**Waterproof steering servo for 1/5-scale cars**

**Who and why**
- We supply a large maker of 1/5-scale petrol and electric cars. Prices are renegotiated every year.
- Its heavy cars need a strong position servo that survives mud and puddles.
- Volume: 10,000 a year.

**Performance**
- 65 kg cm (6.37 N m) at 8.4 V, held for up to 2 s at stall.
- 400 degrees a second at 8.4 V, which is 60 degrees in 0.15 s.
- Travel: 90 degrees to each side.
- At 6.0 V: at least three quarters of full torque, and 60 degrees in 0.2 s.
- Driving load: 2.1 N m for ten minutes in still air.
- The customer's horn pushes the steering link at a 25 mm radius.

**Must fit**
- Plate opening 66.5 x 30.5 mm, entered with the lead attached.
- Four M4 screws on 75 x 17 mm centres.
- Large-scale 15-tooth horn spline, 7.6 mm across and 6 mm long, with an M3 horn screw.
- Three-way JR plug, good for 3 A continuous; 6.0 to 8.4 V supply.

**Limits**
- Height, spline included: 70 mm.
- Mass: 225 g.
- Keeps out puddles and hosing; no formal rating is asked.

**Cost**
- Works cost of no more than €30, with room to fall at the next price talks.

**Our works**
- We make small geared units. The smallest bore we can grind is 3 mm.
- Assembly is by hand at one bench.

**First delivery**
- Show the servo opened up, so that the customer's engineers can see the gearing.

## Design

## What 65 kg cm asks of each shaft

On a 25 mm horn, stall is 6.37 / 0.025 = 255 N of side load above the case. The horn pulls while the last gear pushes, so bearings and pins matter as much as the motor.

I choose a size 370 brushed motor: 18,900 rpm free at 8.4 V, 0.045 N m at 10.8 A. Two demands bracket the ratio:

- **Speed at 6.0 V.** The motor runs free at 13,500 rpm. Sixty degrees in 0.2 s is 50 rpm, so the ratio may not exceed 270.
- **Torque.** With 8.5 A allowed, the motor gives 0.035 N m. At 94 % per mesh, four meshes pass 78 %, so the ratio must be at least 6.37 / (0.0354 × 0.78) = 231.

I settle on 238:1. The controller caps current and speed on the higher supply.

## Fitting 238:1 into a 66 mm opening

| Choice | Taken | Turned down | Why |
|---|---|---|---|
| Motor | Brushed, four-transistor bridge | Brushless | Needs six transistors and rotor sensing; the €30 aim rules it out |
| Meshes | Four | Three | 6.2:1 each means 87 teeth on a 14-tooth pinion; at module 0.4 that wheel is 35.6 mm across and would bulge out of a 30 mm case |
| Shafts | Gears shared between two pins | One pin per gear, in a row | 62.9 mm from motor to output, plus motor and wheel radii, is 88 mm |
| Board | Beside the motor | Under it | About 8 mm for board and parts takes the height from 66.8 to 75 mm |
| Middle case | Extruded aluminium | Milled from solid | A 160 g block for each case; the price aim decides |
| Covers | Glass-filled nylon | Aluminium | The three mouldings, 33 g together, would double, taking 208 g to about 241 g |

The motor stands upright at x = -16.6. Pin A stands directly above it, pin B at -1.4 and the output at 15.85. Power goes from the motor to pin B, back to A, back to B and on to the output.

Pin A needs a foot, yet the motor pinion is in its way. A hollow tower on the gear deck covers the pinion and carries the pin. The second wheel is a hat that passes over this tower.

## Teeth from 13 N to 510 N

| Mesh | Module | Teeth | Driving torque at stall | Tooth force |
|---|---|---|---|---|
| 1 | 0.3 | 18 / 83 | 0.034 N m | 13 N |
| 2 | 0.4 | 14 / 62 | 0.15 N m | 53 N |
| 3 | 0.4 | 14 / 62 | 0.62 N m | 221 N |
| 4 | 0.5 | 19 / 50 | 2.6 N m | 510 N at the output wheel |

In the last mesh, 542 N on the pinion over a 5.2 mm face gives 542 / (5.2 × 0.5 × 0.314) = 660 MPa at the tooth root; the small pinion of the third mesh sees about 830 MPa. Brass would yield, so the later gears are case-hardened steel. Fatigue of the small pinion, with only 0.9 mm of steel under its roots, must still be worked out. The first mesh sees about 100 MPa and stays brass, which saves a heat treatment.

## Pins that need the top cover

Both pins are standard 3 mm hardened dowels, because we cannot grind a smaller bore. Pin B spans 12.8 mm between its bushes. The last mesh pushes it with 510 / cos 20° = 542 N, 7.25 mm up: 542 × 7.25 × 5.55 / 12.8 = 1.7 N m, or 640 MPa. The mesh above adds about a tenth.

With the cover off, the pin is a cantilever and sees about 2,400 MPa. So the opened servo is for looking at and must not be loaded. Four hollow deck bosses locate the cover: two in close holes beside the output, two in slots at the far end.

## Output shaft and its bearings

Both bearings are 698, 8 x 19 x 6, with a static rating of 700 N or more. The lower is pressed into a recess under the output wheel and slides onto a deck boss. The upper slides onto the shaft and into the cover's turret. No ring is pressed through its balls, and the gears lift out by hand.

The bearing centres are 11.2 mm apart and the horn acts about 8 mm above the upper one. At worst the upper bearing takes 255 × 19.4 / 11.2 + 542 × 2.4 / 11.2 = 558 N, and the lower 255 × 8.2 / 11.2 + 542 × 8.8 / 11.2 = 613 N. An upper bearing of 8 x 12 x 3.5 would make the turret 2.5 mm lower, but its static rating is about 270 N, half of what it would carry, and repeated stalls might dent it. A lower one of 8 x 16 x 5 would be loaded to roughly its own rating. The nylon boss inside the lower bearing sees 613 × 3 / 44 = 42 MPa at its foot, before any notch; its warm, wet strength must be worked out, or a steel core added.

The drilled spline root, 6.2 mm across, sees about 145 MPa in torsion. The teeth begin 0.3 mm above the turret, so the horn sits on their full 6 mm and runs clear of the cover; a shaft 1 mm shorter would leave it 5.3 mm. A potentiometer shaft rises through the lower boss into an off-centre slot in the output gear. One flat lets it enter one way only. Its 220-degree track covers the travel.

## Keeping water out and heat moving

Each of the three case joints squeezes a 1 mm O-ring sideways in a 0.75 mm gland, by 25 %. Screw tightness therefore does not set the squeeze. Small O-rings seal the shaft and the screw heads, and a rubber grommet the lead.

At 2.1 N m the motor draws about 2.8 A: 2.8² × 0.78 Ω = 6 W. The can sits in an aluminium cradle, open toward the end of the case, with 0.05 mm of gap to its walls. The case sheds roughly 0.1 W/K, so this is a timed load. The controller drops to 2.8 A after 2 s of stall, which also protects the 3 A plug, and a thermistor guards the motor.

## How each family is made

| Pieces | Material | Process | What it asks of the shape |
|---|---|---|---|
| Middle case | Aluminium 6063-T6 | Extruded, sawn, milled, anodised | One section throughout; rebates at the ends |
| Bottom cover, deck, top cover | PA6-GF30 | Injection moulded | Draft; one slide, for the lead hole |
| Motor pinion, first wheel | Brass C360 | Turned, hobbed; the wheel's hole broached | Plain discs |
| Other wheels and pinions | 16MnCr5 | Turned, hobbed, case-hardened; wheels' holes broached, pinions' bores ground | Separate wheel and pinion, so the hob runs clear |
| Output gear | 16MnCr5 | Cold-formed, turned, hobbed, hardened, ground, nickel-plated | Ground bearing seats |
| Three pin bushes | Brass C360 | Turned, knurled, reamed | Spread pin loads in the nylon |
| Lead grommet | Nitrile rubber | Moulded | Snaps in from inside |
| Board | FR4 | Etched, placed, reflowed | Corners cut for the screw columns |

In the three compound gears, the wheel's toothed hole is pressed over its pinion's shortened teeth, so torque passes by form. Motor, potentiometer, bearings, dowels, seals, screws and lead are bought.

## Wiring and bench order

No wire crosses a moving joint. The lead is tied behind its grommet. Motor and sensor wires have slack, so the bottom cover can lie beside the case for soldering.

1. Press bush and pins into the deck; screw on motor and potentiometer.
2. Fit the middle case, then the bottom cover with its board. Four long screws from below close the stack.
3. Drop in gears 1 and 2, the output gear, then gear 3, all from above.
4. Fit the upper bearing and seals, then the top cover with four short screws.

For service, the top cover comes off alone and the lower joints stay sealed.

## Check against the brief

| Target | Verdict |
|---|---|
| 6.37 N m at stall | Not shown: motor and gears reach about 6.6 N m, 3 % over, on an estimated 94 % per mesh. To be measured warm; a shortfall needs more current or ratio. On a 25 mm horn the static safety is 700 / 558 = 1.25 in the upper bearing and 700 / 613 = 1.14 in the lower. Mounting ears, deck boss and small pinion stay open |
| 400 degrees/s | Met unloaded: 476 available, capped at 400 |
| 90 degrees each way | Met; limited by the controller, with no hard stop |
| 6.0 V | Speed met by calculation: 0.18 s unloaded. Torque met by calculation only when cold: the motor gives about 5.4 N m at 7 A, and 0.75 × 6.37 = 4.8 N m is asked; at 70 °C the winding's resistance is a fifth higher and leaves about 4.6 N m, so motor or ratio must change; the bearings are loaded less than at 8.4 V |
| 2.1 N m for ten minutes | To be tested; the winding's heat must be worked out first, as the drive is cut above 70 °C; the lower bearing, the more heavily loaded, takes 613 × 2.1 / 6.37 = 202 N, a static safety of 3.5 |
| Opening | Body 65.8 x 30.0 mm fits; swinging it in lead first to be tested |
| Screws, plug | Met: M4 on 75 x 17 mm centres; 2.8 A of 3 A continuous. The plug's 2 s at 8.5 A must be cleared with its maker |
| Spline | Met: 15 teeth, 7.6 mm across and 6 mm long, all clear of the cover's turret, with an M3 thread |
| Height | Met: 66.8 of 70 mm |
| Mass | Not shown: 208 of 225 g, but without the board's electronic parts, which must be added |
| Water | To be tested |
| €30 | Not costed; the cost at 10,000 a year and its room to fall must be worked out; served by the brushed motor, extruded case, mouldings and standard pins |
| Shown open | Met; top cover set down behind |

Weak spots that stay open:
- Output play is estimated at 0.7 degrees, from four meshes and running bores; the buyer has yet to judge it.
- The mounting ears see an estimated 60 MPa at stall, with wet fatigue still to be worked out and tested; the horn pulls 20.2 mm above them.
- The third wheel passes so close to the output shaft that the upper bearing rests on a shoulder only 0.3 mm high, about the corner radius of its ring. That won't bear a hard pull along the shaft; a thin washer must widen it before release.

design.py (build123d, millimetres) builds the pieces and their assembly, and ends with product, the parts list, where each made piece names the folder of its shop programs. Part 1 of 2:

FILE: design.py
"""Waterproof 65 kg cm steering servo for 1/5-scale cars, standing open: its top cover is set down behind it.
It bears its load and is watertight only with the cover on, which holds both gear pins and the upper bearing."""

import math

from build123d import *


# ---- Case stack; all heights are from the underside of the bottom cover
LENGTH, WIDTH, HEIGHT, CORNER_R = 65.8, 30, 55.6, 2
CASE_Z0, CASE_Z1 = 8, 38
SCREW_X, SCREW_Y = 28.9, 11
DRAFT = 0.6
SLIP = 0.1  # play on each side, where a moulding goes into or over another piece

# ---- Gear train, 238:1 in four meshes: module, teeth, profile shift, backlash off each gear's teeth
MOTOR_PINION, WHEEL_1 = (0.3, 18, 0, 0.04), (0.3, 83, 0, 0.04)
SMALL_PINION, STEEL_WHEEL = (0.4, 14, 0.2, 0.02), (0.4, 62, -0.2, 0.02)  # second and third mesh
PINION_3, OUTPUT_WHEEL = (0.5, 19, 0, 0.02), (0.5, 50, 0, 0.02)  # the steel meshes bear centres that are 0.05 too close
PRESSURE_ANGLE = 20
TOOTH_PRESS = 0.04  # a wheel's toothed hole is so much narrower than its pinion's teeth
BEVEL_H = 0.25  # the top face of each wheel falls by so much toward the tips of its teeth


def tip_d(gear):
    module, teeth, shift, _ = gear
    return module * (teeth + 2 + 2 * shift)


def bevel_d(gear):
    """A wheel's bevel begins just inside the roots."""
    return tip_d(gear) - 5.5 * gear[0]


def centres(pinion, wheel):
    return pinion[0] * (pinion[1] + wheel[1]) / 2


PIN_B_X = -1.4
PIN_A_X = PIN_B_X - centres(SMALL_PINION, STEEL_WHEEL)  # the motor stands under pin A
OUTPUT_X = PIN_B_X + centres(PINION_3, OUTPUT_WHEEL)

EDGE, LEAD_IN = 0.2, 0.3  # chamfers on teeth and spigots, and on bores
RUN, UNIT_RUN = 0.02, 0.04  # play of a ground bore on its pin, and of the shafts in motor and potentiometer; the output has about 0.7 degrees of backlash
BORE_RELIEF, BORE_RELIEF_L = 0.02, 1.5  # pressing the wheel on closes a pinion's bore, so it is ground wider from the wheel's end to so far past the shoulder
END_PLAY = 0.05
PIN_A_D, PIN_A_L, PIN_A_Z, PIN_A_PRESS = 3, 12, 42, 0.03  # ISO 8734; not 2.5, since the smallest bore that can be ground is 3
PIN_B_D, PIN_B_L, PIN_B_Z = 3, 18, 36.2  # ISO 8734
MOTOR_PINION_Z, MOTOR_PINION_H, MOTOR_PINION_BORE = 38.3, 2.8, 2
GEAR_1_Z, WHEEL_1_H, PINION_1_H = 39.6, 1.4, 4.55
GEAR_2_Z, WHEEL_2_H, DRUM_D, DRUM_H, DRUM_EDGE = 41.6, 2.1, 16, 7.2, 0.4
DRUM_WALL = 1.5  # the drum is hollow and passes over the motor tower
SLEEVE_D, SLEEVE_L = 4.6, 2.8  # the second pinion reaches down into the drum, so that its ground bore is long and the gear tips by only a quarter of a degree
GEAR_TOP_Z, WHEEL_3_H = 52.2, 2.4
PINION_2_Z = GEAR_2_Z + DRUM_H - DRUM_WALL - SLEEVE_L
PINION_3_Z = GEAR_1_Z + PINION_1_H + END_PLAY
PINION_2_H, PINION_3_H = GEAR_TOP_Z - PINION_2_Z, GEAR_TOP_Z - PINION_3_Z
# diameter of a pinion's shortened teeth; inner and outer diameter of its wheel's toothed hole
SMALL_STUB_D, SMALL_HOLE = 6, (5.1, 5.95)  # tight on the tips
LARGE_STUB_D, LARGE_HOLE = 9.5, (8.2, 10.2)  # tight in the roots

# ---- Output
OUTPUT_Z, OUTPUT_H, NECK_D, NECK_R, SPLINE_TOP_Z = 44.2, 5.2, 8.6, 0.5, 66.8
SPLINE_TEETH, SPLINE_D, SPLINE_ROOT_D, SPLINE_L, SPLINE_GAP_L, SPLINE_EDGE = 15, 7.6, 6.2, 6.2, 6, 0.6  # 15T large-scale servo spline, 90 degree gaps; the teeth end 0.3 above the turret, which keeps the horn clear of it
HORN_THREAD, HORN_THREAD_L, HORN_DRILL_L, HORN_SINK_D = 3, 7, 9, 3.8  # M3
BEARING_BORE, SHIELD_SINK = 8, 0.25
SEAT_TIGHT, SHAFT_SLIP, MOULDED_SLIP = 0.01, 0.005, 0.02  # only the lower outer ring is pressed (N7); the others slide on the shaft (h5), the deck's boss and into the cover
UPPER_D, UPPER_H, UPPER_INNER_D, UPPER_SHIELD_D, UPPER_Z = 19, 6, 11, 17, 52.6  # 698ZZ; on a 25 mm horn it takes 558 N at stall, a static safety of 1.25
LOWER_D, LOWER_H, LOWER_INNER_D, LOWER_SHIELD_D = 19, 6, 11, 17  # 698ZZ, under the output wheel
RECESS_H, RELIEF_H = 3.2, 0.3  # only the outer ring touches the wheel
LOWER_Z = OUTPUT_Z + RECESS_H - LOWER_H
OUTPUT_END_PLAY = 0.2
SLOT_W, SLOT_L, SLOT_H, SLOT_LEAD_IN = 2.98, 6.6, 3, 0.4  # a finger pushes it over the sensor shaft, which has one flat and enters one way only
SHAFT_CORD = 1  # O-ring 8 x 1

# ---- Middle case
CHAMBER_L, CHAMBER_W, CHAMBER_R = 60.6, 25, 0.6
CRADLE_D, CRADLE_WALL = 24.5, 2
CHANNEL_D = 5.1
RIM, REBATE_H, REBATE_R = 0.8, 2.8, 2.2

# ---- Seals: in each of the three joints an O-ring 54 x 1 is stretched round a step and squeezed sideways by the rim that closes over it
CORD, GLAND_W = 1, 0.75  # 25 % squeeze; the ring fills its gland to 80 % at most
SEAL_IN, SEAL_R = RIM + GLAND_W, REBATE_R - GLAND_W
SEAL_LEAD_IN, SEAL_LEAD_ANGLE = 0.25, 30
REGISTER_H, SPIGOT_H, SPIGOT_WALL = 1.4, REBATE_H - SLIP, 2.5
SCREW_D, SCREW_CLEAR_D, SCREW_PILOT_D, HEAD_POCKET_D = 2.5, 2.7, 2, 5.2
SCREW_CORD, SCREW_SEAL_D, SCREW_SEAL_H = 0.6, 3.9, 0.48  # 20 % squeeze

# ---- Bottom cover
BOTTOM_FLOOR, BOTTOM_EDGE_R, BOTTOM_ROOM_R = 1.8, 0.6, 3
SEAM_H, SEAM_IN = 0.5, 0.2
CASE_SCREW_Z, CASE_SCREW_L = 2.7, 30
FOOT_D, FOOT_H, COLUMN_D = 7.8, 4.6, 5.4
BOARD_BOSS_D, BOARD_SCREWS = 4.6, [(1, 8.8), (21.6, -8.8)]  # the cover carries the board, and so closes one way round only
LEAD_HOLE_W, LEAD_HOLE_H, LEAD_Z = 9.2, 3.8, 4.6  # the plug passes it; so low that the servo swings lead first into an opening of 66.5 x 30.5

# ---- Gear deck
DECK_TOP_Z, DECK_T, FLANGE_Z = 39, 2, 39.2
STEP_Z, LIP_Z, SIDE_LIP_L, END_LIP_L, LIP_NOTCH = 40.5, 41.2, 50, 14.8, 9.4
TRAY_L, TRAY_W, TRAY_R = 59, 24.8, 0.4
BOSS_D, BOSS_Z, BOSS_MOUTH_D, BOSS_MOUTH_H, BOSS_PAD = 4.4, 42, 2.7, 1.2, 5
WHEEL_GAP = 0.3
POST_D, POST_Z, POST_SPLIT_Z = 4.8, 25, 33  # posts in the case's channels
TOWER_D, TOWER_ROOM_D, TOWER_ROOM_Z, COLLAR_D = 10.4, 6.5, 41.4, 7.6
MOTOR_SEAT_Z, MOTOR_HEAD_POCKET_D, MOTOR_PAD_L, MOTOR_PAD_W = 38.2, 6, 24, 9.6
SENSOR_BLOCK, SENSOR_BLOCK_Z, RIB_T = 4.2, 40.5, 1.2  # the blocks stay 0.9 below the lower bearing's turning ring
HUB_D, WEB_T, WEB_L = 10.4, 2, 22  # the hub and its crossed webs lead the lower bearing's 613 N to the rim
SENSOR_PILOT_D, SENSOR_PILOT_Z, SENSOR_NIP = 1.6, 37, 0.15  # the screw heads meet the potentiometer first

# ---- Pin bushes, knurled outside: diameter, diameter of the thrust face, bore, length
DECK_BUSH = (5, 7.5, PIN_B_D - 0.03, 3.35)  # its flange keeps the first wheel on its pinion
COVER_BUSH_A = (6, 4.2, PIN_A_D + 0.03, 2.3)  # its nose stays 0.4 clear of the third wheel's teeth
COVER_BUSH_B = (11, 9, PIN_B_D + 0.03, 2.3)
BUSH_FLANGE_H, BUSH_NOSE_H, BUSH_PRESS, BUSH_WALL = 0.5, 0.3, 0.06, 1.8
COVER_BUSH_Z = GEAR_TOP_Z + 0.15

# ---- Top cover, drawn at the heights at which it is fitted
SKIRT_Z = FLANGE_Z + SLIP  # the cover bears on the deck's corners, and its skirt closes over the O-ring
COVER_WALL, COVER_ROOF, COVER_EDGE_R, COVER_COLUMN_D = SEAL_IN - SLIP, 1.8, 1, 6.8
DOWEL_SLOT_L = 4.8  # the deck's bosses are the cover's dowels: two in close holes beside the output, two in slots at the far end
TURRET_D, TURRET_Z, TURRET_SEAL_D, TURRET_SEAL_H, TURRET_HOLE_D = 22.6, 60.5, 9.7, 1.1, 8.4  # 15 % squeeze on the shaft O-ring
COVER_SCREW_Z, COVER_SCREW_L = 45.5, 12
EAR_Z, EAR_T, EAR_SPAN, GUSSET_H = 41.6, 4, 85, 7  # the ears are as wide as the case, and see 60 MPa at stall
MOUNT_X, MOUNT_Y, MOUNT_HOLE_D, MOUNT_SLOT_W = 37.5, 8.5, 6.6, 4.4  # M4 screws on 75 x 17 centres
PAD_D, PAD_T, EYELET_D, EYELET_BORE, EYELET_FLANGE_D, EYELET_FLANGE_T = 8.8, 1.2, 4.8, 4.2, 7.4, 0.3
COVER_REST = (23, 40, 6)  # where it is set down: x, y, turn

# ---- Motor, size 370
MOTOR_D, MOTOR_L, MOTOR_Z = 24.4, 30.8, 36.2
MOTOR_BOSS_D, MOTOR_BOSS_H, MOTOR_SHAFT_D, MOTOR_SHAFT_L = 6.4, 1.6, 2, 4.8
MOTOR_KNURL_D, MOTOR_KNURL_L = 2.04, 2.8  # the knurled end of the shaft, over its ridges
MOTOR_SCREW_Y, MOTOR_SCREW_D, MOTOR_SCREW_L, MOTOR_THREAD_L = 8.5, 3, 5, 3.5
TAB_Y, TAB_W, TAB_T, TAB_L = 8.5, 2, 0.4, 3

# ---- Potentiometer
POT_W, POT_H, POT_BUSH_D, POT_BUSH_H, POT_SHAFT_D, POT_OVER_FLAT = 13, 4.5, 6, 4, 4, 3
POT_SHAFT_L = 18
SLOT_Y = (POT_OVER_FLAT - POT_SHAFT_D) / 2
POT_Z = OUTPUT_Z + RECESS_H + SLOT_H - POT_SHAFT_L
POT_TAG_PITCH, POT_TAG_L, POT_TAG_W, POT_TAG_T, POT_TAG_DROP = 3.5, 2.5, 1.2, 0.3, 3.6
POT_SCREW_Y, POT_SCREW_D, POT_SCREW_L, POT_HEAD_D = POT_W / 2 + SLIP + SENSOR_BLOCK / 2, 2, 6, 6.6

# ---- Board, lead and plug
BOARD_X0, BOARD_X1, BOARD_W, BOARD_T, BOARD_Z, BOARD_CUT = -2, 29.5, 24, 1.2, 9.1, 6
BOARD_SCREW_D, BOARD_SCREW_L, BOARD_HOLE_D, BOARD_PILOT_D = 2, 6, 2.2, 1.7
POWER_PAD_HOLE_D, SENSOR_PAD_HOLE_D = 1.1, 0.8
MOTOR_PADS = [(1, 4), (1, -4)]
LEAD_PADS = [(14, y) for y in (-3.2, 0, 3.2)]  # ground, supply, signal
SENSOR_PADS = [(x, 5.8) for x in (27.6, 25.6, 23.6)]  # ground, wiper, 3.3 V
LEAD_WIRE_D, LEAD_PITCH, MOTOR_WIRE_D, SENSOR_WIRE_D = 1.5, 1.4, 1.4, 0.8  # the three cores of the flat lead are fused
FOLD_Z, MOTOR_WIRE_DROP = 20.5, (-4.5, 10.5)  # the slack of the wires is folded into the chamber; the motor's come down beside its cradle
GROMMET_NECK_L, GROMMET_NOSE_L, GROMMET_FLANGE_T, GROMMET_LIP, GROMMET_SQUEEZE = 2.6, 3, 1.2, 0.6, 0.3
PLUG_L, PLUG_W, PLUG_H, PLUG_PITCH, PLUG_KEY = 14, 7.9, 2.6, 2.54, 0.7  # JR servo plug
PLUG_AT, LEAD_RUN_Y, LEAD_TURN_X, LEAD_LOOP_Z = (14, 19.5), 18.4, -16, 12  # the lead lies in a loop behind the case

# ---- Cable tie behind the grommet, the lead's strain relief
TIE_W, TIE_T, TIE_HEAD_L, TIE_HEAD_W, TIE_HEAD_H = 2.5, 1, 5, 4.7, 3.6
TIE_X = LENGTH / 2 - GROMMET_NECK_L - GROMMET_FLANGE_T - TIE_HEAD_W / 2

CORNERS = [(x, y) for x in (-SCREW_X, SCREW_X) for y in (-SCREW_Y, SCREW_Y)]
MOUNTS = [(x, y) for x in (-MOUNT_X, MOUNT_X) for y in (-MOUNT_Y, MOUNT_Y)]
MOTOR_SCREWS = [(PIN_A_X, y) for y in (-MOTOR_SCREW_Y, MOTOR_SCREW_Y)]
POT_SCREWS = [(OUTPUT_X, y) for y in (-POT_SCREW_Y, POT_SCREW_Y)]
UP = (Align.CENTER, Align.CENTER, Align.MIN)
DOWN = (Align.CENTER, Align.CENTER, Align.MAX)


# ---------------------------------------------------------------- shared features
def polar(radius, angle):
    return radius * math.cos(angle), radius * math.sin(angle)


def toothed(gear, outside_d, root_d=None, thinner=0):
    """The outline of a spur gear with involute teeth out to outside_d; the first gap lies on +x."""
    module, teeth, shift, backlash = gear
    alpha, pitch_r, pitch = math.radians(PRESSURE_ANGLE), module * teeth / 2, 2 * math.pi / teeth
    base_r, root_r = pitch_r * math.cos(alpha), root_d / 2 if root_d else pitch_r + module * (shift - 1.25)
    on_pitch = (module * (math.pi / 2 - 2 * shift * math.tan(alpha)) + backlash + thinner) / (2 * pitch_r)
    low, high = max(base_r, root_r + 0.3 * module), outside_d / 2

    def flank(r, gap, side):
        roll = math.acos(base_r / r)
        return polar(r, gap * pitch + side * (on_pitch + math.tan(roll) - roll - math.tan(alpha) + alpha))

    arcs = []
    for gap in range(teeth):
        arcs += [[flank(r, gap, -1) for r in (high, (low + high) / 2, low)],
                 [flank(low, gap, -1), polar(root_r, gap * pitch), flank(low, gap, 1)],
                 [flank(r, gap, 1) for r in (low, (low + high) / 2, high)],
                 [flank(high, gap, 1), polar(high, (gap + 0.5) * pitch), flank(high, gap + 1, -1)]]
    return Face(Wire([Edge.make_three_point_arc(*arc) for arc in arcs]))


def cut_teeth(gear, z0, z1):
    """Cuts the tooth gaps into the blank between two heights."""
    d = tip_d(gear) + 0.04
    with BuildSketch(Plane.XY.offset(z0)) as gaps:
        Circle(d / 2 + 1)
        add(toothed(gear, d), mode=Mode.SUBTRACT)
    extrude(gaps.sketch, z1 - z0, mode=Mode.SUBTRACT)


def toothed_hole(pinion, diameters):
    """The hole in a wheel into which its pinion's shortened teeth are pressed."""
    inner_d, outer_d = diameters
    return toothed(pinion, outer_d, inner_d, TOOTH_PRESS)


def half_section(*points):
    """Half the section of a round piece, from (diameter, z) corners."""
    with BuildSketch(Plane.XZ) as section:
        with BuildLine():
            Polyline([(d / 2, z) for d, z in points], close=True)
        make_face()
    return section.sketch


def outline(inset, z, radius=None):
    """The case's outline, inset all round, at height z."""
    with BuildSketch(Plane.XY.offset(z)) as plan:
        RectangleRounded(LENGTH - 2 * inset, WIDTH - 2 * inset, radius or CORNER_R - inset)
    return plan.sketch


def pegs(places, d, z0, z1, draft=0, mode=Mode.ADD):
    """Round bosses or holes of diameter d at z0, which narrow by draft toward z1."""
    with BuildSketch(Plane.XY.offset(z0)) as circles:
        with Locations(*places):
            Circle(d / 2)
    extrude(circles.sketch, z1 - z0, taper=draft, mode=mode)


def bores(places, d, z0, z1, draft=0):
    pegs(places, d, z0, z1, draft, Mode.SUBTRACT)


def sinks(places, d, z, way, size=LEAD_IN):
    """Lead-in chamfers at the mouths of holes of diameter d that run from z along way."""
    bores(places, d + 2 * size, z, z + way * 1.5 * size, 45)


def rebate(z, way, depth):
    """Cuts the room inside a rim that closes over an O-ring, with its lead-in."""
    extrude(outline(RIM, z, REBATE_R), way * depth, mode=Mode.SUBTRACT)
    lead_l = SEAL_LEAD_IN / math.tan(math.radians(SEAL_LEAD_ANGLE))
    extrude(outline(RIM - SEAL_LEAD_IN, z, REBATE_R + SEAL_LEAD_IN), way * 1.5 * lead_l, taper=SEAL_LEAD_ANGLE, mode=Mode.SUBTRACT)


# ---------------------------------------------------------------- case
def case_section(cradle_d=CRADLE_D):
    """The extruded profile: electronics chamber, motor cradle with its open end, and four screw channels."""
    with BuildSketch() as voids:
        with Locations((PIN_A_X, 0)):
            Rectangle(CHAMBER_L / 2 - PIN_A_X, CHAMBER_W, align=(Align.MIN, Align.CENTER))
            Circle(CRADLE_D / 2 + CRADLE_WALL, mode=Mode.SUBTRACT)
            Circle(cradle_d / 2)
        Polygon((PIN_A_X, 0), (-SCREW_X, SCREW_Y), (-CHAMBER_L / 2, SCREW_Y), (-CHAMBER_L / 2, -SCREW_Y), (-SCREW_X, -SCREW_Y), align=None)
        with Locations(*CORNERS):
            Circle(CHANNEL_D / 2)
        fillet([v for v in voids.vertices() if abs(v.Y) > CHANNEL_D and abs(abs(v.Y) - SCREW_Y) > 0.01], CHAMBER_R)
    with BuildSketch() as section:
        RectangleRounded(LENGTH, WIDTH, CORNER_R)
        add(voids.sketch, mode=Mode.SUBTRACT)
    return section.sketch


def make_middle_case():
    with BuildPart() as case:
        extrude(Plane.XY.offset(CASE_Z0) * case_section(), CASE_Z1 - CASE_Z0, dir=(0, 0, 1))
        rebate(CASE_Z0, 1, REBATE_H)
        rebate(CASE_Z1, -1, REBATE_H)
    return case.part


def spigot(z, way):
    """Enters the case's rebate: a register that locates it, then the step that carries the O-ring."""
    with BuildPart() as step:
        extrude(outline(RIM + SLIP, z, REBATE_R), way * REGISTER_H, taper=DRAFT)
        extrude(outline(SEAL_IN, z + way * REGISTER_H, SEAL_R), way * (SPIGOT_H - REGISTER_H), taper=DRAFT)
        chamfer(step.faces().sort_by(Axis.Z)[-1 if way > 0 else 0].edges(), EDGE)
    return step.part


def screw_seats(z, way, mouth_z, through_z):
    """Pocket for the head, recess for its O-ring and clearance hole, for screws that point along way."""
    flare = 2 * abs(z - mouth_z) * math.tan(math.radians(DRAFT))
    bores(CORNERS, HEAD_POCKET_D + flare, mouth_z, z, DRAFT)
    bores(CORNERS, SCREW_SEAL_D, z, z + way * SCREW_SEAL_H)
    flare = 2 * abs(through_z - z) * math.tan(math.radians(DRAFT))
    bores(CORNERS, SCREW_CLEAR_D + flare, through_z, z, DRAFT)


def lead_hole():
    """The way of the grommet through the end wall."""
    with BuildSketch(Plane.YZ.offset(LENGTH / 2 - GROMMET_NECK_L - LEAD_IN)) as hole:
        with Locations((0, LEAD_Z)):
            SlotOverall(LEAD_HOLE_W, LEAD_HOLE_H)
    return hole.sketch


def make_bottom_cover():
    top, seam_z = CASE_Z0 + SPIGOT_H, CASE_Z0 - SEAM_H
    with BuildPart() as room:
        extrude(outline(SPIGOT_WALL, top, BOTTOM_ROOM_R), BOTTOM_FLOOR - top, taper=1)
        fillet(room.faces().sort_by(Axis.Z)[0].edges(), BOTTOM_EDGE_R)
        bores(CORNERS, FOOT_D, BOTTOM_FLOOR, FOOT_H, 1)
        bores(CORNERS, COLUMN_D, FOOT_H, top, 1)
    with BuildPart() as cover:
        extrude(outline(0, seam_z), -seam_z, taper=DRAFT)
        fillet(cover.faces().sort_by(Axis.Z)[0].edges(), BOTTOM_EDGE_R)
        extrude(outline(SEAM_IN, seam_z), SEAM_H)
        add(spigot(CASE_Z0, 1))
        add(room.part, mode=Mode.SUBTRACT)
        screw_seats(CASE_SCREW_Z, 1, 0, top)
        pegs(BOARD_SCREWS, BOARD_BOSS_D, BOTTOM_FLOOR, BOARD_Z, DRAFT)
        bores(BOARD_SCREWS, BOARD_PILOT_D, BOARD_Z, BOTTOM_FLOOR, 0.5)
        sinks(BOARD_SCREWS, BOARD_PILOT_D, BOARD_Z, -1, EDGE)
        extrude(lead_hole(), 2 * GROMMET_NECK_L, mode=Mode.SUBTRACT)
    return cover.part


def make_gear_deck():
    under, a, b, out = DECK_TOP_Z - DECK_T, [(PIN_A_X, 0)], [(PIN_B_X, 0)], [(OUTPUT_X, 0)]
    swept_d = tip_d(WHEEL_1) + 2 * WHEEL_GAP
    tower_top, collar_top, boss_top = PINION_2_Z - END_PLAY, PINION_2_Z + SLEEVE_L - SLIP, LOWER_Z + LOWER_H - EDGE
    with BuildPart() as tray:
        with BuildSketch(Plane.XY.offset(DECK_TOP_Z)):
            Rectangle(TRAY_L, TRAY_W)
            with Locations(*CORNERS):
                RectangleRounded(BOSS_PAD, BOSS_PAD, 1, mode=Mode.SUBTRACT)
        extrude(amount=STEP_Z - DECK_TOP_Z)
        fillet(tray.faces().sort_by(Axis.Z)[0].edges(), TRAY_R)
    with BuildPart() as lips:  # their ends are ramps
        for plane, length in ((Plane.XZ, SIDE_LIP_L), (Plane.YZ, END_LIP_L)):
            with BuildSketch(plane):
                with Locations((0, STEP_Z)):
                    Trapezoid(length, LIP_Z - STEP_Z, 45, align=(Align.CENTER, Align.MIN))
            extrude(amount=LENGTH / 2, both=True)
        with BuildSketch(Plane.XY.offset(STEP_Z)):
            Rectangle(LENGTH - 2 * SEAL_IN, WIDTH - 2 * SEAL_IN)
            Rectangle(TRAY_L, TRAY_W, mode=Mode.SUBTRACT)
            with Locations(*b):
                Rectangle(LIP_NOTCH, WIDTH, mode=Mode.SUBTRACT)
        extrude(amount=LIP_Z - STEP_Z, mode=Mode.INTERSECT)
    with BuildPart() as deck:
        # plate, with the spigot below and the seal step and locating lip above
        extrude(outline(0, CASE_Z1), FLANGE_Z - CASE_Z1)
        chamfer(deck.faces().sort_by(Axis.Z)[-1].edges(), EDGE)
        extrude(outline(SEAL_IN, FLANGE_Z, SEAL_R), STEP_Z - FLANGE_Z)
        add(spigot(CASE_Z1, -1))
        extrude(outline(SPIGOT_WALL, CASE_Z1 - SPIGOT_H, CORNER_R), under - CASE_Z1 + SPIGOT_H, taper=DRAFT, mode=Mode.SUBTRACT)
        fillet(deck.edges().filter_by_position(Axis.Z, under, under), TRAY_R)
        add(tray.part, mode=Mode.SUBTRACT)
        add(lips.part)

        # corner bosses for the top cover, posts for the case screws
        boss = revolve(half_section((0, STEP_Z), (BOSS_D, STEP_Z), *disc(BOSS_D, BOSS_Z)[2:], (0, BOSS_Z)), Axis.Z, mode=Mode.PRIVATE)
        with Locations(*CORNERS):
            add(boss)
        pegs(CORNERS, POST_D, under, POST_Z, DRAFT)
        flare = 2 * (POST_SPLIT_Z - POST_Z) * math.tan(math.radians(0.5))
        bores(CORNERS, SCREW_PILOT_D + flare, POST_Z, POST_SPLIT_Z, 0.5)
        bores(CORNERS, SCREW_PILOT_D + flare, 2 * POST_SPLIT_Z - POST_Z, POST_SPLIT_Z, 0.5)
        bores(CORNERS, BOSS_MOUTH_D, BOSS_Z, BOSS_Z - BOSS_MOUTH_H, 1)
        sinks(CORNERS, SCREW_PILOT_D + flare, POST_Z, 1)

        # motor pad, the tower that carries pin A over the motor pinion, and the hub of the output; both are cut back for gear 1
        with BuildSketch(Plane.XY.offset(under)):
            with Locations(*a):
                SlotOverall(MOTOR_PAD_L, MOTOR_PAD_W, rotation=90)
        extrude(amount=MOTOR_Z - under)
        pegs(a, TOWER_D, DECK_TOP_Z, tower_top, DRAFT)
        with BuildSketch(Plane.XY.offset(tower_top)):  # half a collar round the pinion's sleeve keeps the second wheel on its shoulder
            with Locations(*a):
                Circle(COLLAR_D / 2)
                Circle(SLEEVE_D / 2 + WHEEL_GAP, mode=Mode.SUBTRACT)
                Rectangle(COLLAR_D, COLLAR_D, align=(Align.MIN, Align.CENTER), mode=Mode.SUBTRACT)
        extrude(amount=collar_top - tower_top)
        pegs(out, HUB_D, DECK_TOP_Z, LOWER_Z, DRAFT)
        bores(b, swept_d, tower_top, DECK_TOP_Z, DRAFT)
        bores(a, TOWER_ROOM_D, MOTOR_Z, TOWER_ROOM_Z, DRAFT)
        sinks(a, TOWER_ROOM_D, MOTOR_Z, 1)
        bores(a, PIN_A_D - PIN_A_PRESS, tower_top, PIN_A_Z)
        sinks(a, PIN_A_D - PIN_A_PRESS, tower_top, -1, EDGE)
        bores(MOTOR_SCREWS, MOTOR_HEAD_POCKET_D, DECK_TOP_Z, MOTOR_SEAT_Z)
        bores(MOTOR_SCREWS, MOTOR_SCREW_D + 2 * SLIP, MOTOR_SEAT_Z, MOTOR_Z)

        # seat of pin B's bush
        bush_d = DECK_BUSH[0]
        bush_seat = GEAR_1_Z - END_PLAY - BUSH_FLANGE_H
        pegs(b, bush_d + 2 * BUSH_WALL, under, MOTOR_Z + EDGE)
        pegs(b, bush_d + 2 * BUSH_WALL, DECK_TOP_Z, bush_seat)
        bores(b, bush_d - BUSH_PRESS, bush_seat, MOTOR_Z)
        sinks(b, bush_d - BUSH_PRESS, bush_seat, -1, EDGE)

        # seat of the lower bearing; webs tie its hub to the rim and to the blocks that key the potentiometer and take its screws
        with BuildSketch(Plane.XY.offset(DECK_TOP_Z)):
            with Locations(*out):
                Rectangle(SENSOR_BLOCK, 2 * POT_SCREW_Y + SENSOR_BLOCK)
        extrude(amount=SENSOR_BLOCK_Z - DECK_TOP_Z)
        for web in ((WEB_T, CHAMBER_W - 1), (WEB_L, WEB_T)):
            with BuildSketch(Plane.XY.offset(under)):
                with Locations(*out):
                    Rectangle(*web)
            extrude(amount=POT_Z - under, taper=DRAFT)
        with BuildSketch(Plane.XY.offset(under)):
            with Locations(*POT_SCREWS):
                Rectangle(SENSOR_BLOCK, SENSOR_BLOCK)
        extrude(amount=POT_Z - POT_H + SENSOR_NIP - under, taper=DRAFT)
        bores(POT_SCREWS, SENSOR_PILOT_D + 0.1, POT_Z - POT_H, SENSOR_PILOT_Z, 0.5)
        pegs(out, HUB_D, under, POT_Z, DRAFT)
        pegs(out, BEARING_BORE - MOULDED_SLIP, LOWER_Z, boss_top - LEAD_IN)
        pegs(out, BEARING_BORE - MOULDED_SLIP, boss_top - LEAD_IN, boss_top, 30)
        bores(out, POT_BUSH_D + 2 * SLIP, POT_Z, POT_Z + POT_BUSH_H + EDGE, DRAFT)
        sinks(out, POT_BUSH_D + 2 * SLIP, POT_Z, 1)
        bores(out, POT_SHAFT_D + 0.6, POT_Z + POT_BUSH_H, boss_top, DRAFT)
    return deck.part


def make_top_cover():
    ceiling, bush_seat = HEIGHT - COVER_ROOF, COVER_BUSH_Z + BUSH_NOSE_H
    bushes, out = (([(PIN_A_X, 0)], COVER_BUSH_A), ([(PIN_B_X, 0)], COVER_BUSH_B)), [(OUTPUT_X, 0)]
    pocket_top = UPPER_Z + UPPER_H + OUTPUT_END_PLAY
    with BuildPart() as room:
        extrude(outline(COVER_WALL, STEP_Z, CORNER_R), ceiling - STEP_Z, taper=DRAFT)
        flare = 2 * (ceiling - STEP_Z) * math.tan(math.radians(DRAFT))
        bores(CORNERS, COVER_COLUMN_D + flare, ceiling, STEP_Z, DRAFT)
        fillet(room.edges().filter_by(lambda edge: abs((edge % 0.5).Z) > 0.9 and abs(edge.center().X) > SCREW_X - COVER_COLUMN_D), COVER_EDGE_R)
        fillet(room.faces().sort_by(Axis.Z)[-1].edges(), COVER_EDGE_R / 2)
        for pin, (d, *_) in bushes:
            bores(pin, d + 2 * BUSH_WALL, ceiling, bush_seat)
        bores(out, TURRET_D, ceiling, UPPER_Z + EDGE)
    with BuildPart() as cover:
        extrude(outline(0, EAR_Z), HEIGHT - EAR_Z, taper=DRAFT)
        fillet(cover.faces().sort_by(Axis.Z)[-1].edges(), COVER_EDGE_R)
        extrude(outline(0, SKIRT_Z), EAR_Z - SKIRT_Z)
        rebate(SKIRT_Z, 1, STEP_Z - SKIRT_Z)
        pegs(out, TURRET_D, HEIGHT, TURRET_Z - 1, 2)
        pegs(out, TURRET_D - 0.3, TURRET_Z - 1, TURRET_Z, 45)

        # mounting ears, each with a gusset and two keyholes
        ear_top, toe = EAR_Z + EAR_T, EAR_SPAN / 2 - CORNER_R
        with BuildSketch(Plane.XY.offset(EAR_Z)):
            RectangleRounded(EAR_SPAN, WIDTH, CORNER_R)
        extrude(amount=EAR_T, taper=DRAFT)
        bores(MOUNTS, MOUNT_HOLE_D, ear_top, EAR_Z, DRAFT)
        with BuildSketch(Plane.XY.offset(ear_top)):
            with Locations(*((math.copysign(EAR_SPAN / 2, x), y) for x, y in MOUNTS)):
                Rectangle(EAR_SPAN - 2 * MOUNT_X, MOUNT_SLOT_W)
        extrude(amount=-EAR_T, taper=DRAFT, mode=Mode.SUBTRACT)
        with BuildSketch(Plane.XZ):
            Polygon((-toe, ear_top), (toe, ear_top), (LENGTH / 2 - 1, ear_top + GUSSET_H), (1 - LENGTH / 2, ear_top + GUSSET_H), align=None)
        gusset = extrude(amount=RIB_T, both=True, mode=Mode.PRIVATE)
        with BuildSketch(Plane.XY.offset(ear_top)):
            Rectangle(EAR_SPAN, RIB_T + 0.3)
        add(gusset & extrude(amount=GUSSET_H, taper=DRAFT, mode=Mode.PRIVATE))
        add(room.part, mode=Mode.SUBTRACT)

        # seats of the bearing, the shaft O-ring, the bushes and the screws
        bores(out, UPPER_D + MOULDED_SLIP, UPPER_Z, pocket_top)
        sinks(out, UPPER_D + MOULDED_SLIP, UPPER_Z + EDGE, 1)
        bores(out, TURRET_SEAL_D, pocket_top, pocket_top + TURRET_SEAL_H)
        sinks(out, TURRET_SEAL_D, pocket_top, 1, EDGE)
        bores(out, TURRET_HOLE_D, pocket_top, TURRET_Z)
        for pin, (d, _, _, length) in bushes:
            bores(pin, d - BUSH_PRESS, bush_seat, COVER_BUSH_Z + length)
            sinks(pin, d - BUSH_PRESS, bush_seat, 1, EDGE)
        with BuildSketch(Plane.XY.offset(STEP_Z)):
            for x, y in CORNERS:
                with Locations((x, y)):
                    if x > 0:
                        Circle((BOSS_D + MOULDED_SLIP) / 2)
                    else:
                        SlotOverall(DOWEL_SLOT_L, BOSS_D + MOULDED_SLIP)
        extrude(amount=BOSS_Z + 2 * SLIP - STEP_Z, mode=Mode.SUBTRACT)
        sinks(CORNERS, BOSS_D + MOULDED_SLIP, STEP_Z, 1, EDGE)
        screw_seats(COVER_SCREW_Z, -1, HEIGHT, BOSS_Z)
    return cover.part


def lead_section():
    with BuildSketch() as cores:
        with GridLocations(0, LEAD_PITCH, 1, 3):
            Circle(LEAD_WIRE_D / 2)
    return cores.sketch


def make_lead_grommet():
    """Along z, from the outside of the end wall. It is drawn into the wall from inside until its nose snaps out, and grips the flat lead."""
    def oval(over, z):
        with BuildSketch(Plane.XY.offset(z)) as section:
            SlotOverall(LEAD_HOLE_W + 2 * over, LEAD_HOLE_H + 2 * over, rotation=90)
        return section.sketch

    with BuildPart() as grommet:
        extrude(oval(GROMMET_LIP, 0), GROMMET_NOSE_L, taper=18)
        extrude(oval(GROMMET_SQUEEZE, 0), -GROMMET_NECK_L)
        extrude(oval(GROMMET_LIP, -GROMMET_NECK_L), -GROMMET_FLANGE_T)
        extrude(lead_section(), 2 * GROMMET_NOSE_L, both=True, mode=Mode.SUBTRACT)
    return grommet.part


# ---------------------------------------------------------------- gears and bushes
def disc(d, height):
    """The chamfered rim of a gear blank, from its underside up."""
    return (d - 2 * EDGE, 0), (d, EDGE), (d, height - EDGE), (d - 2 * EDGE, height)


def bore(d, height):
    """A bore with a chamfer at each mouth, from its top down."""
    return (d + 2 * EDGE, height), (d, height - EDGE), (d, EDGE), (d + 2 * EDGE, 0)


def wheel_rim(gear, height):
    """The rim of a wheel, from its chamfered underside up over its bevel."""
    return *disc(tip_d(gear), height)[:2], (tip_d(gear), height - BEVEL_H), (bevel_d(gear), height)


def make_motor_pinion():
    with BuildPart() as pinion:
        revolve(half_section(*disc(tip_d(MOTOR_PINION), MOTOR_PINION_H), *bore(MOTOR_PINION_BORE, MOTOR_PINION_H)), Axis.Z)
        cut_teeth(MOTOR_PINION, 0, MOTOR_PINION_H)
    return pinion.part


def stepped_pinion(gear, height, stub_d, stub_h, bore_d, sleeve_l=0):
    """A pinion whose lower teeth are shortened, where its wheel is pressed on up to the shoulder; a plain sleeve may reach on below them."""
    d, shoulder = tip_d(gear), sleeve_l + stub_h
    sleeve = [*disc(SLEEVE_D, sleeve_l)[:2], (SLEEVE_D, sleeve_l)] if sleeve_l else []
    with BuildPart() as pinion:
        revolve(half_section(*sleeve, (stub_d - 2 * EDGE, sleeve_l), (stub_d, sleeve_l + EDGE), (stub_d, shoulder), (d, shoulder),
                             *disc(d, height)[2:], *bore(bore_d, height)), Axis.Z)
        bores([(0, 0)], bore_d + BORE_RELIEF, 0, shoulder + BORE_RELIEF_L)
        cut_teeth(gear, 0, height)
    return pinion.part


def make_first_pinion():
    return stepped_pinion(SMALL_PINION, PINION_1_H, SMALL_STUB_D, WHEEL_1_H, PIN_B_D + RUN)


def make_second_pinion():
    return stepped_pinion(SMALL_PINION, PINION_2_H, SMALL_STUB_D, DRUM_WALL, PIN_A_D + RUN, SLEEVE_L)


def make_third_pinion():
    return stepped_pinion(PINION_3, PINION_3_H, LARGE_STUB_D, WHEEL_3_H, PIN_B_D + RUN)


def flat_wheel(gear, height, pinion, hole):
    with BuildPart() as wheel:
        revolve(half_section((0, 0), *wheel_rim(gear, height), (0, height)), Axis.Z)
        extrude(toothed_hole(pinion, hole), height, dir=(0, 0, 1), mode=Mode.SUBTRACT)
        cut_teeth(gear, 0, height)
    return wheel.part


def make_first_wheel():
    return flat_wheel(WHEEL_1, WHEEL_1_H, SMALL_PINION, SMALL_HOLE)


def make_third_wheel():
    return flat_wheel(STEEL_WHEEL, WHEEL_3_H, PINION_3, LARGE_HOLE)


def make_second_wheel():
    hollow_d, hollow_h = DRUM_D - 2 * DRUM_WALL, DRUM_H - DRUM_WALL
    with BuildPart() as wheel:
        revolve(half_section((0, hollow_h), (hollow_d, hollow_h), (hollow_d, LEAD_IN), (hollow_d + 2 * LEAD_IN, 0), *wheel_rim(STEEL_WHEEL, WHEEL_2_H),
                             (DRUM_D, WHEEL_2_H), (DRUM_D, DRUM_H - DRUM_EDGE), (DRUM_D - 2 * DRUM_EDGE, DRUM_H), (0, DRUM_H)), Axis.Z)
        extrude(toothed_hole(SMALL_PINION, SMALL_HOLE), DRUM_H, dir=(0, 0, 1), mode=Mode.SUBTRACT)
        cut_teeth(STEEL_WHEEL, 0, WHEEL_2_H)
    return wheel.part


def make_output_gear():
    top, shoulder = SPLINE_TOP_Z - OUTPUT_Z, UPPER_Z - OUTPUT_Z
    spline_z, floor = top - SPLINE_L, RECESS_H + RELIEF_H
    recess_d, seat_d = LOWER_D - SEAT_TIGHT, BEARING_BORE - SHAFT_SLIP
    with BuildPart() as gear:
        revolve(half_section((0, floor), (LOWER_SHIELD_D, floor), (LOWER_SHIELD_D, RECESS_H), (recess_d, RECESS_H), (recess_d, LEAD_IN), (recess_d + 2 * LEAD_IN, 0),
                             *wheel_rim(OUTPUT_WHEEL, OUTPUT_H), (NECK_D, OUTPUT_H), (NECK_D, shoulder), (seat_d, shoulder), (seat_d, spline_z - EDGE),
                             (SPLINE_D, spline_z), (SPLINE_D, top - SPLINE_EDGE), (SPLINE_D - 2 * SPLINE_EDGE, top), (0, top)), Axis.Z)
        fillet(gear.edges().filter_by(GeomType.CIRCLE).filter_by_position(Axis.Z, OUTPUT_H, OUTPUT_H).sort_by(SortBy.RADIUS)[0], NECK_R)
        with BuildSketch(Plane.XY.offset(top)):
            with PolarLocations(SPLINE_ROOT_D / 2, SPLINE_TEETH):
                Rectangle(1.2, 1.2, rotation=-45, align=(Align.MIN, Align.MIN))
        extrude(amount=-SPLINE_GAP_L, mode=Mode.SUBTRACT)
        for over, depth, taper in ((0, SLOT_H, 0), (SLOT_LEAD_IN, 1.5 * SLOT_LEAD_IN, 45)):
            with BuildSketch(Plane.XY.offset(floor)):
                with Locations((0, SLOT_Y)):
                    SlotOverall(SLOT_L + 2 * over, SLOT_W + 2 * over)
            extrude(amount=depth, taper=taper, mode=Mode.SUBTRACT)
        with Locations((0, 0, top)):
            CounterSinkHole(HORN_THREAD / 2, HORN_SINK_D / 2, HORN_DRILL_L, 90)
        cut_teeth(OUTPUT_WHEEL, 0, OUTPUT_H)
    return gear.part


def bush(d, face_d, bore_d, length):
    """The gear's thrust face, at z = 0, is a flange or, if it is smaller than the bush, a nose."""
    step = BUSH_FLANGE_H if face_d > d else BUSH_NOSE_H
    with BuildPart() as part:
        revolve(half_section((face_d, 0), (face_d, step), (d, step), *disc(d, length)[2:], *bore(bore_d, length)), Axis.Z)
    return part.part


def make_deck_bush():
    return bush(*DECK_BUSH)


def make_cover_bush_a():
    return bush(*COVER_BUSH_A)


def make_cover_bush_b():
    return bush(*COVER_BUSH_B)


# ---------------------------------------------------------------- board
BOARD_OUTLINE = [(BOARD_X0, -BOARD_W / 2), (BOARD_X1 - BOARD_CUT, -BOARD_W / 2), (BOARD_X1, BOARD_CUT - BOARD_W / 2),
                 (BOARD_X1, BOARD_W / 2 - BOARD_CUT), (BOARD_X1 - BOARD_CUT, BOARD_W / 2), (BOARD_X0, BOARD_W / 2)]


def make_control_board():
    with BuildPart() as board:
        with BuildSketch():
            Polygon(*BOARD_OUTLINE, align=None)
        extrude(amount=BOARD_T)
        bores(BOARD_SCREWS, BOARD_HOLE_D, 0, BOARD_T)
        bores(MOTOR_PADS + LEAD_PADS, POWER_PAD_HOLE_D, 0, BOARD_T)
        bores(SENSOR_PADS, SENSOR_PAD_HOLE_D, 0, BOARD_T)
    return board.part


# ---------------------------------------------------------------- bought parts
def make_motor():
    """The front face lies on z = 0."""
    with BuildPart() as motor:
        Cylinder(MOTOR_D / 2, MOTOR_L, align=DOWN)
        fillet(motor.edges().sort_by(Axis.Z)[-1], 0.9)
        chamfer(motor.edges().sort_by(Axis.Z)[0], 0.5)
        pegs([(0, 0)], MOTOR_BOSS_D, -MOTOR_L - MOTOR_BOSS_H, MOTOR_BOSS_H)  # front and rear bearing
        with Locations((0, -TAB_Y, -MOTOR_L), (0, TAB_Y, -MOTOR_L)):
            Box(TAB_W, TAB_T, TAB_L, align=DOWN)
        bores([(0, 0)], MOTOR_SHAFT_D + UNIT_RUN, MOTOR_BOSS_H, -MOTOR_L - END_PLAY)
        bores([(0, -MOTOR_SCREW_Y), (0, MOTOR_SCREW_Y)], MOTOR_SCREW_D, 0, -MOTOR_THREAD_L)
    return motor.part


def make_motor_shaft():
    with BuildPart() as shaft:
        pegs([(0, 0)], MOTOR_SHAFT_D, -MOTOR_L, MOTOR_SHAFT_L)
        pegs([(0, 0)], MOTOR_KNURL_D, MOTOR_SHAFT_L - MOTOR_KNURL_L, MOTOR_SHAFT_L)
        chamfer(shaft.edges().sort_by(Axis.Z)[-1], EDGE)
    return shaft.part


def make_potentiometer():
    """The face that seats under the deck lies on z = 0."""
    with BuildPart() as pot:
        with BuildSketch():
            RectangleRounded(POT_W, POT_W, 1)
        extrude(amount=-POT_H)
        Cylinder(POT_BUSH_D / 2, POT_BUSH_H, align=UP)
        with Locations((-POT_W / 2 - POT_TAG_L / 2, 0, -POT_TAG_DROP)):
            with GridLocations(0, POT_TAG_PITCH, 1, 3):
                Box(POT_TAG_L, POT_TAG_W, POT_TAG_T, align=UP)
        bores([(0, 0)], POT_SHAFT_D + UNIT_RUN, POT_BUSH_H, -POT_H / 2 - END_PLAY)
    return pot.part


def make_potentiometer_shaft():
    flat_z = POT_SHAFT_L - SLOT_H
    with BuildPart() as shaft:
        pegs([(0, 0)], POT_SHAFT_D, -POT_H / 2, flat_z)
        with BuildSketch(Plane.XY.offset(flat_z)):
            Circle(POT_SHAFT_D / 2)
            with Locations((0, POT_OVER_FLAT - POT_SHAFT_D / 2)):
                Rectangle(POT_SHAFT_D, POT_SHAFT_D, align=(Align.CENTER, Align.MIN), mode=Mode.SUBTRACT)
        extrude(amount=SLOT_H)
        chamfer(shaft.faces().sort_by(Axis.Z)[-1].edges(), LEAD_IN)
    return shaft.part


def make_inner_ring(d, height):
    with BuildPart() as ring:
        revolve(half_section((d, 0), (d, height), *bore(BEARING_BORE, height)), Axis.Z)
    return ring.part


def make_outer_ring(d, height, inner_d, shield_d):
    """With its two shields."""
    gap_d = inner_d + 0.1
    with BuildPart() as ring:
        revolve(half_section((shield_d, 0), *disc(d, height), (shield_d, height), (shield_d, height - SHIELD_SINK),
                             (gap_d, height - SHIELD_SINK), (gap_d, SHIELD_SINK), (shield_d, SHIELD_SINK)), Axis.Z)
    return ring.part


def make_pin(d, length):
    with BuildPart() as pin:
        revolve(half_section((0, 0), *disc(d, length), (0, length)), Axis.Z)
    return pin.part


def make_o_ring(bore_d, cord):
    with BuildPart() as ring:
        Torus((bore_d + cord) / 2, cord / 2)
    return ring.part


def make_joint_seal():
    """An O-ring as it lies stretched round the step of a joint."""
    path = outline(SEAL_IN - CORD / 2, 0, SEAL_R + CORD / 2).face().outer_wire()
    with BuildPart() as ring:
        with BuildSketch(Plane(path @ 0, x_dir=(0, 0, 1), z_dir=path % 0)):
            Circle(CORD / 2)
        sweep(path=path)
    return ring.part


def make_screw(d, length, head_d, head_h, point):
    """A pan head screw with a cross recess; it bears on z = 0."""
    with BuildPart() as screw:
        revolve(half_section((0, -length), (d - 2 * min(point, 0.4 * d), -length), (d, point - length), (d, 0), (head_d, 0), (head_d, head_h), (0, head_h)), Axis.Z)
        fillet(screw.edges().sort_by(Axis.Z)[-1], head_h / 2)
        with BuildSketch(Plane.XY.offset(head_h)):
            Rectangle(d, d / 4)
            Rectangle(d / 4, d)
        extrude(amount=-0.6 * head_h, mode=Mode.SUBTRACT)
    return screw.part


def make_ear_grommet():
    with BuildPart() as pad:
        revolve(half_section((EYELET_D, -PAD_T), (PAD_D, -PAD_T), (PAD_D, 0), (MOUNT_HOLE_D, 0), (MOUNT_HOLE_D, EAR_T),
                             (PAD_D, EAR_T), (PAD_D, EAR_T + PAD_T), (EYELET_D, EAR_T + PAD_T)), Axis.Z)
    return pad.part


def make_eyelet():
    with BuildPart() as eyelet:
        Cylinder(EYELET_D / 2, EAR_T + 2 * PAD_T - LEAD_IN, align=UP)
        Cylinder(EYELET_FLANGE_D / 2, EYELET_FLANGE_T, align=DOWN)
        Hole(EYELET_BORE / 2)
    return eyelet.part


def make_lead_tie():
    """Drawn tight round the flat lead, which runs along x; its head lies beside the lead, and its tail is cut flush."""
    lead_w = 2 * LEAD_PITCH + LEAD_WIRE_D
    with BuildPart() as tie:
        with Locations((0, (lead_w + TIE_HEAD_H) / 2, 0)):
            Box(TIE_HEAD_W, TIE_HEAD_H, TIE_HEAD_L)
        fillet(tie.edges().filter_by(Axis.Y), TIE_T)
        with BuildSketch(Plane.YZ):
            SlotOverall(lead_w + 2 * TIE_T, LEAD_WIRE_D + 2 * TIE_T)
            SlotOverall(lead_w, LEAD_WIRE_D, mode=Mode.SUBTRACT)
        extrude(amount=TIE_W / 2, both=True)
    return tie.part

def make_plug():
    """Lies on z = 0; the wires enter at x = 0, and two chamfers key it."""
    with BuildPart() as plug:
        Box(PLUG_L, PLUG_W, PLUG_H, align=(Align.MAX, Align.CENTER, Align.MIN))
        chamfer(plug.edges().filter_by(Axis.X).group_by(Axis.Z)[-1], PLUG_KEY)
        with BuildSketch(Plane.YZ.offset(-PLUG_L)):
            with Locations((0, PLUG_H / 2)):
                with GridLocations(PLUG_PITCH, 0, 3, 1):
                    Rectangle(0.9, 0.9)
        extrude(amount=PLUG_L / 2, mode=Mode.SUBTRACT)
    return plug.part


# ---------------------------------------------------------------- assembly
def meshed(gear, turn, toward, mate):
    """The turn at which the mate, which stands in direction toward, meshes with a gear at that turn."""
    return (toward + 180 - (180 - (toward - turn) * gear[1]) / mate[1]) % (360 / mate[1])


TURN_3 = meshed(OUTPUT_WHEEL, 0, 180, PINION_3)
TURN_2 = meshed(STEEL_WHEEL, TURN_3, 180, SMALL_PINION)
TURN_1 = meshed(STEEL_WHEEL, TURN_2, 0, SMALL_PINION)
TURN_MOTOR = meshed(WHEEL_1, TURN_1, 180, MOTOR_PINION)

if __name__ == "__main__":
    flip = Rot(180, 0, 0)
    rest = Pos(*COVER_REST[:2], -SKIRT_Z) * Rot(0, 0, COVER_REST[2])
    screw_ring, joint_ring = make_o_ring(SCREW_D, SCREW_CORD), make_joint_seal()
    case_screw, cover_screw = (make_screw(SCREW_D, length, 4.8, 2.07, 2) for length in (CASE_SCREW_L, COVER_SCREW_L))
    motor_screw, sensor_screw = make_screw(MOTOR_SCREW_D, MOTOR_SCREW_L, 5.6, 2.4, 0.35), make_screw(POT_SCREW_D, POT_SCREW_L, POT_HEAD_D, 1.5, 0.6)
    board_screw = make_screw(BOARD_SCREW_D, BOARD_SCREW_L, 3.8, 1.66, 1.6)
    ear_grommet, eyelet = make_ear_grommet(), make_eyelet()
    assembly = Compound(children=[
        Location() * make_middle_case(),  # Middle case-1
        Location() * make_bottom_cover(),  # Bottom cover-1
        Location() * make_gear_deck(),  # Gear deck-1
        *[Pos(0, 0, z) * joint_ring for z in (CASE_Z0 + REGISTER_H + CORD / 2, CASE_Z1 - REGISTER_H - CORD / 2)],  # Case seal
        Pos(0, 0, FLANGE_Z + CORD / 2) * joint_ring,  # Cover seal-1
        *[Pos(x, y, CASE_SCREW_Z) * flip * case_screw for x, y in CORNERS],  # Case screw
        *[Pos(x, y, CASE_SCREW_Z + SCREW_SEAL_H / 2) * screw_ring for x, y in CORNERS],  # Screw seal
        Pos(PIN_B_X, 0, GEAR_1_Z - END_PLAY) * flip * make_deck_bush(),  # Deck bush-1
        Pos(PIN_A_X, 0, PIN_A_Z) * make_pin(PIN_A_D, PIN_A_L),  # Pin A-1
        Pos(PIN_B_X, 0, PIN_B_Z) * make_pin(PIN_B_D, PIN_B_L),  # Pin B-1
        Pos(PIN_A_X, 0, MOTOR_Z) * make_motor(),  # Motor-1
        Pos(PIN_A_X, 0, MOTOR_Z) * make_motor_shaft(),  # Motor shaft-1
        *[Pos(x, y, MOTOR_SEAT_Z) * motor_screw for x, y in MOTOR_SCREWS],  # Motor screw
        Pos(PIN_A_X, 0, MOTOR_PINION_Z) * Rot(0, 0, TURN_MOTOR) * make_motor_pinion(),  # Motor pinion-1
        Pos(PIN_B_X, 0, GEAR_1_Z) * Rot(0, 0, TURN_1) * make_first_wheel(),  # First wheel-1
        Pos(PIN_B_X, 0, GEAR_1_Z) * Rot(0, 0, TURN_1) * make_first_pinion(),  # First pinion-1
        Pos(PIN_A_X, 0, GEAR_2_Z) * Rot(0, 0, TURN_2) * make_second_wheel(),  # Second wheel-1
        Pos(PIN_A_X, 0, PINION_2_Z) * Rot(0, 0, TURN_2) * make_second_pinion(),  # Second pinion-1
        Pos(PIN_B_X, 0, GEAR_TOP_Z - WHEEL_3_H) * Rot(0, 0, TURN_3) * make_third_wheel(),  # Third wheel-1
        Pos(PIN_B_X, 0, GEAR_TOP_Z) * Rot(0, 0, TURN_3) * flip * make_third_pinion(),  # Third pinion-1
        Pos(OUTPUT_X, 0, OUTPUT_Z) * make_output_gear(),  # Output gear-1
        Pos(OUTPUT_X, 0, LOWER_Z) * make_inner_ring(LOWER_INNER_D, LOWER_H),  # Lower bearing inner ring-1
        Pos(OUTPUT_X, 0, LOWER_Z) * make_outer_ring(LOWER_D, LOWER_H, LOWER_INNER_D, LOWER_SHIELD_D),  # Lower bearing outer ring-1
        Pos(OUTPUT_X, 0, UPPER_Z) * make_inner_ring(UPPER_INNER_D, UPPER_H),  # Upper bearing inner ring-1
        Pos(OUTPUT_X, 0, UPPER_Z) * make_outer_ring(UPPER_D, UPPER_H, UPPER_INNER_D, UPPER_SHIELD_D),  # Upper bearing outer ring-1
        Pos(OUTPUT_X, 0, UPPER_Z + UPPER_H + SHAFT_CORD / 2) * make_o_ring(BEARING_BORE, SHAFT_CORD),  # Shaft seal-1
        Pos(OUTPUT_X, 0, POT_Z) * make_potentiometer(),  # Potentiometer-1
        Pos(OUTPUT_X, 0, POT_Z) * make_potentiometer_shaft(),  # Potentiometer shaft-1
        *[Pos(x, y, POT_Z - POT_H) * flip * sensor_screw for x, y in POT_SCREWS],  # Sensor screw
        Pos(0, 0, BOARD_Z) * make_control_board(),  # Control board-1
        *[Pos(x, y, BOARD_Z + BOARD_T) * board_screw for x, y in BOARD_SCREWS],  # Board screw
        Pos(LENGTH / 2, 0, LEAD_Z) * Rot(0, 90, 0) * make_lead_grommet(),  # Lead grommet-1
        Pos(TIE_X, 0, LEAD_Z) * make_lead_tie(),  # Lead tie-1
        Pos(*PLUG_AT, 0) * Rot(0, 0, 180) * make_plug(),  # Plug-1
        rest * make_top_cover(),  # Top cover-1
        rest * Pos(PIN_A_X, 0, COVER_BUSH_Z) * make_cover_bush_a(),  # Cover bush A-1
        rest * Pos(PIN_B_X, 0, COVER_BUSH_Z) * make_cover_bush_b(),  # Cover bush B-1
        *[rest * Pos(x, y, SKIRT_Z + COVER_SCREW_L) * cover_screw for x, y in CORNERS],  # Cover screw
        *[rest * Pos(x, y, SKIRT_Z + COVER_SCREW_L - SCREW_CORD / 2) * screw_ring for x, y in CORNERS],  # Screw seal
        *[rest * Pos(x, y, EAR_Z) * ear_grommet for x, y in MOUNTS],  # Ear grommet
        *[rest * Pos(x, y, EAR_Z - PAD_T) * eyelet for x, y in MOUNTS],  # Eyelet
    ])

    def copies(name, first, last):
        return [f"{name}-{k}" for k in range(first, last + 1)]

    def put(names, way=(0, 0, 1), travel=30):
        return {"put": [names] if isinstance(names, str) else names, "from": list(way), "travel": travel}

    def hinge(name, x, z, on="case"):
        return {"name": name, "type": "hinge", "on": on, "moves": name, "at": [x, 0, z], "axis": [0, 0, 1]}

    def mesh(follower, pinion, pinion_copy, driver, wheel, wheel_copy):
        return {"follows": follower, "drive": driver, "ratio": -wheel[1] / pinion[1], "between": [pinion_copy, wheel_copy]}

    def made(folder, material, finish):
        return {"folder": folder, "material": material, "finish": finish}

    def thread_forming(d, length):
        return [{"male": True, "d": d, "pitch": -0.45 * d, "from": [0, 0, 0], "to": [0, 0, -length]}]

    ABOVE, BELOW = (0, 0, 1), (0, 0, -1)
    STEEL, NYLON, BRASS = "case-hardening steel 16MnCr5", "PA6-GF30", "brass C360"
    MOTOR = "brushed DC motor 370, 8.4 V, 18900 rpm, stall 0.045 N m at 10.8 A, knurled shaft"
    POT = "servo potentiometer 13 mm, 5k linear over 220 degrees, no end stop"
    JOINT_SEAL = {"bought": "O-ring 54 x 1, NBR 70", "material": "rubber NBR", "finish": "black rubber", "grams": 0.17}
    INNER_RING, OUTER_RING = ({"bought": "ball bearing 698ZZ 8 x 19 x 6, static rating at least 700 N", "material": "bearing steel 100Cr6",
                               "finish": "steel", "grams": grams} for grams in (2.1, 5.2))
    UPPER_RINGS, LOWER_RINGS = ([f"{which} bearing {ring} ring-1" for ring in ("inner", "outer")] for which in ("Upper", "Lower"))
    STALL, TRAVEL, SPEED = 6.37, 90, 400  # N m, degrees to each side, degrees a second; at 8.4 V
    HORN_R = 0.025  # m

    def cable(d, colour, way):
        return {"d": d, "finish": colour, "through": [["case", list(point), list(heading)] for point, heading in way]}

    def lead_wire(k, colour):
        """One core of the flat lead, k = -1, 0, 1: from its pad under the board through the grommet, and behind the servo to the plug."""
        (x, y), side, floor = LEAD_PADS[k + 1], k * LEAD_PITCH, LEAD_WIRE_D / 2
        nose, run, loop = LENGTH / 2 + GROMMET_NOSE_L, LEAD_RUN_Y - side, (LEAD_LOOP_Z - floor) / 2
        bend_x, tie_x = x + BOARD_Z - LEAD_Z, TIE_X - TIE_HEAD_W / 2
        slant = math.atan2(side - y, tie_x - x)
        return cable(LEAD_WIRE_D, colour, [
            ((x, y, BOARD_Z), BELOW), ((bend_x, (y + side) / 2, LEAD_Z), (math.cos(slant), math.sin(slant), 0)), ((tie_x, side, LEAD_Z), (1, 0, 0)), ((nose, side, LEAD_Z), (1, 0, 0)),
            ((nose + LEAD_RUN_Y / 2 - side, LEAD_RUN_Y / 2, LEAD_Z), (0, 1, 0)), ((nose, run, LEAD_Z), (-1, 0, 0)), ((0, run, LEAD_LOOP_Z), (-1, 0, 0)),
            ((LEAD_TURN_X, run, LEAD_LOOP_Z), (-1, 0, 0)), ((LEAD_TURN_X - loop, run, floor + loop), BELOW), ((LEAD_TURN_X, run, floor), (1, 0, 0)),
            ((0, run, floor), (1, 0, 0)), ((PLUG_AT[0], PLUG_AT[1] - k * PLUG_PITCH, PLUG_H / 2), (1, 0, 0))])

    def motor_wire(k, colour):
        """From the board in a loop of slack, and down past the cradle to a tab of the motor."""
        (x, y), side, bend = MOTOR_PADS[k], (1, -1)[k], 3 * MOTOR_WIRE_D
        drop_x, drop_y, tab_z = MOTOR_WIRE_DROP[0], side * MOTOR_WIRE_DROP[1], MOTOR_Z - MOTOR_L - 0.6 * TAB_L
        span = math.hypot(drop_x - x, drop_y - y)
        return cable(MOTOR_WIRE_D, colour, [
            ((x, y, BOARD_Z + BOARD_T), ABOVE), ((x, y, FOLD_Z), ABOVE), (((x + drop_x) / 2, (y + drop_y) / 2, FOLD_Z + span / 2), ((drop_x - x) / span, (drop_y - y) / span, 0)),
            ((drop_x, drop_y, FOLD_Z), BELOW), ((drop_x, drop_y, tab_z + bend), BELOW), ((drop_x - bend, drop_y, tab_z), (-1, 0, 0)),
            ((PIN_A_X + TAB_W / 2, side * TAB_Y, tab_z), (-1, 0, 0))])
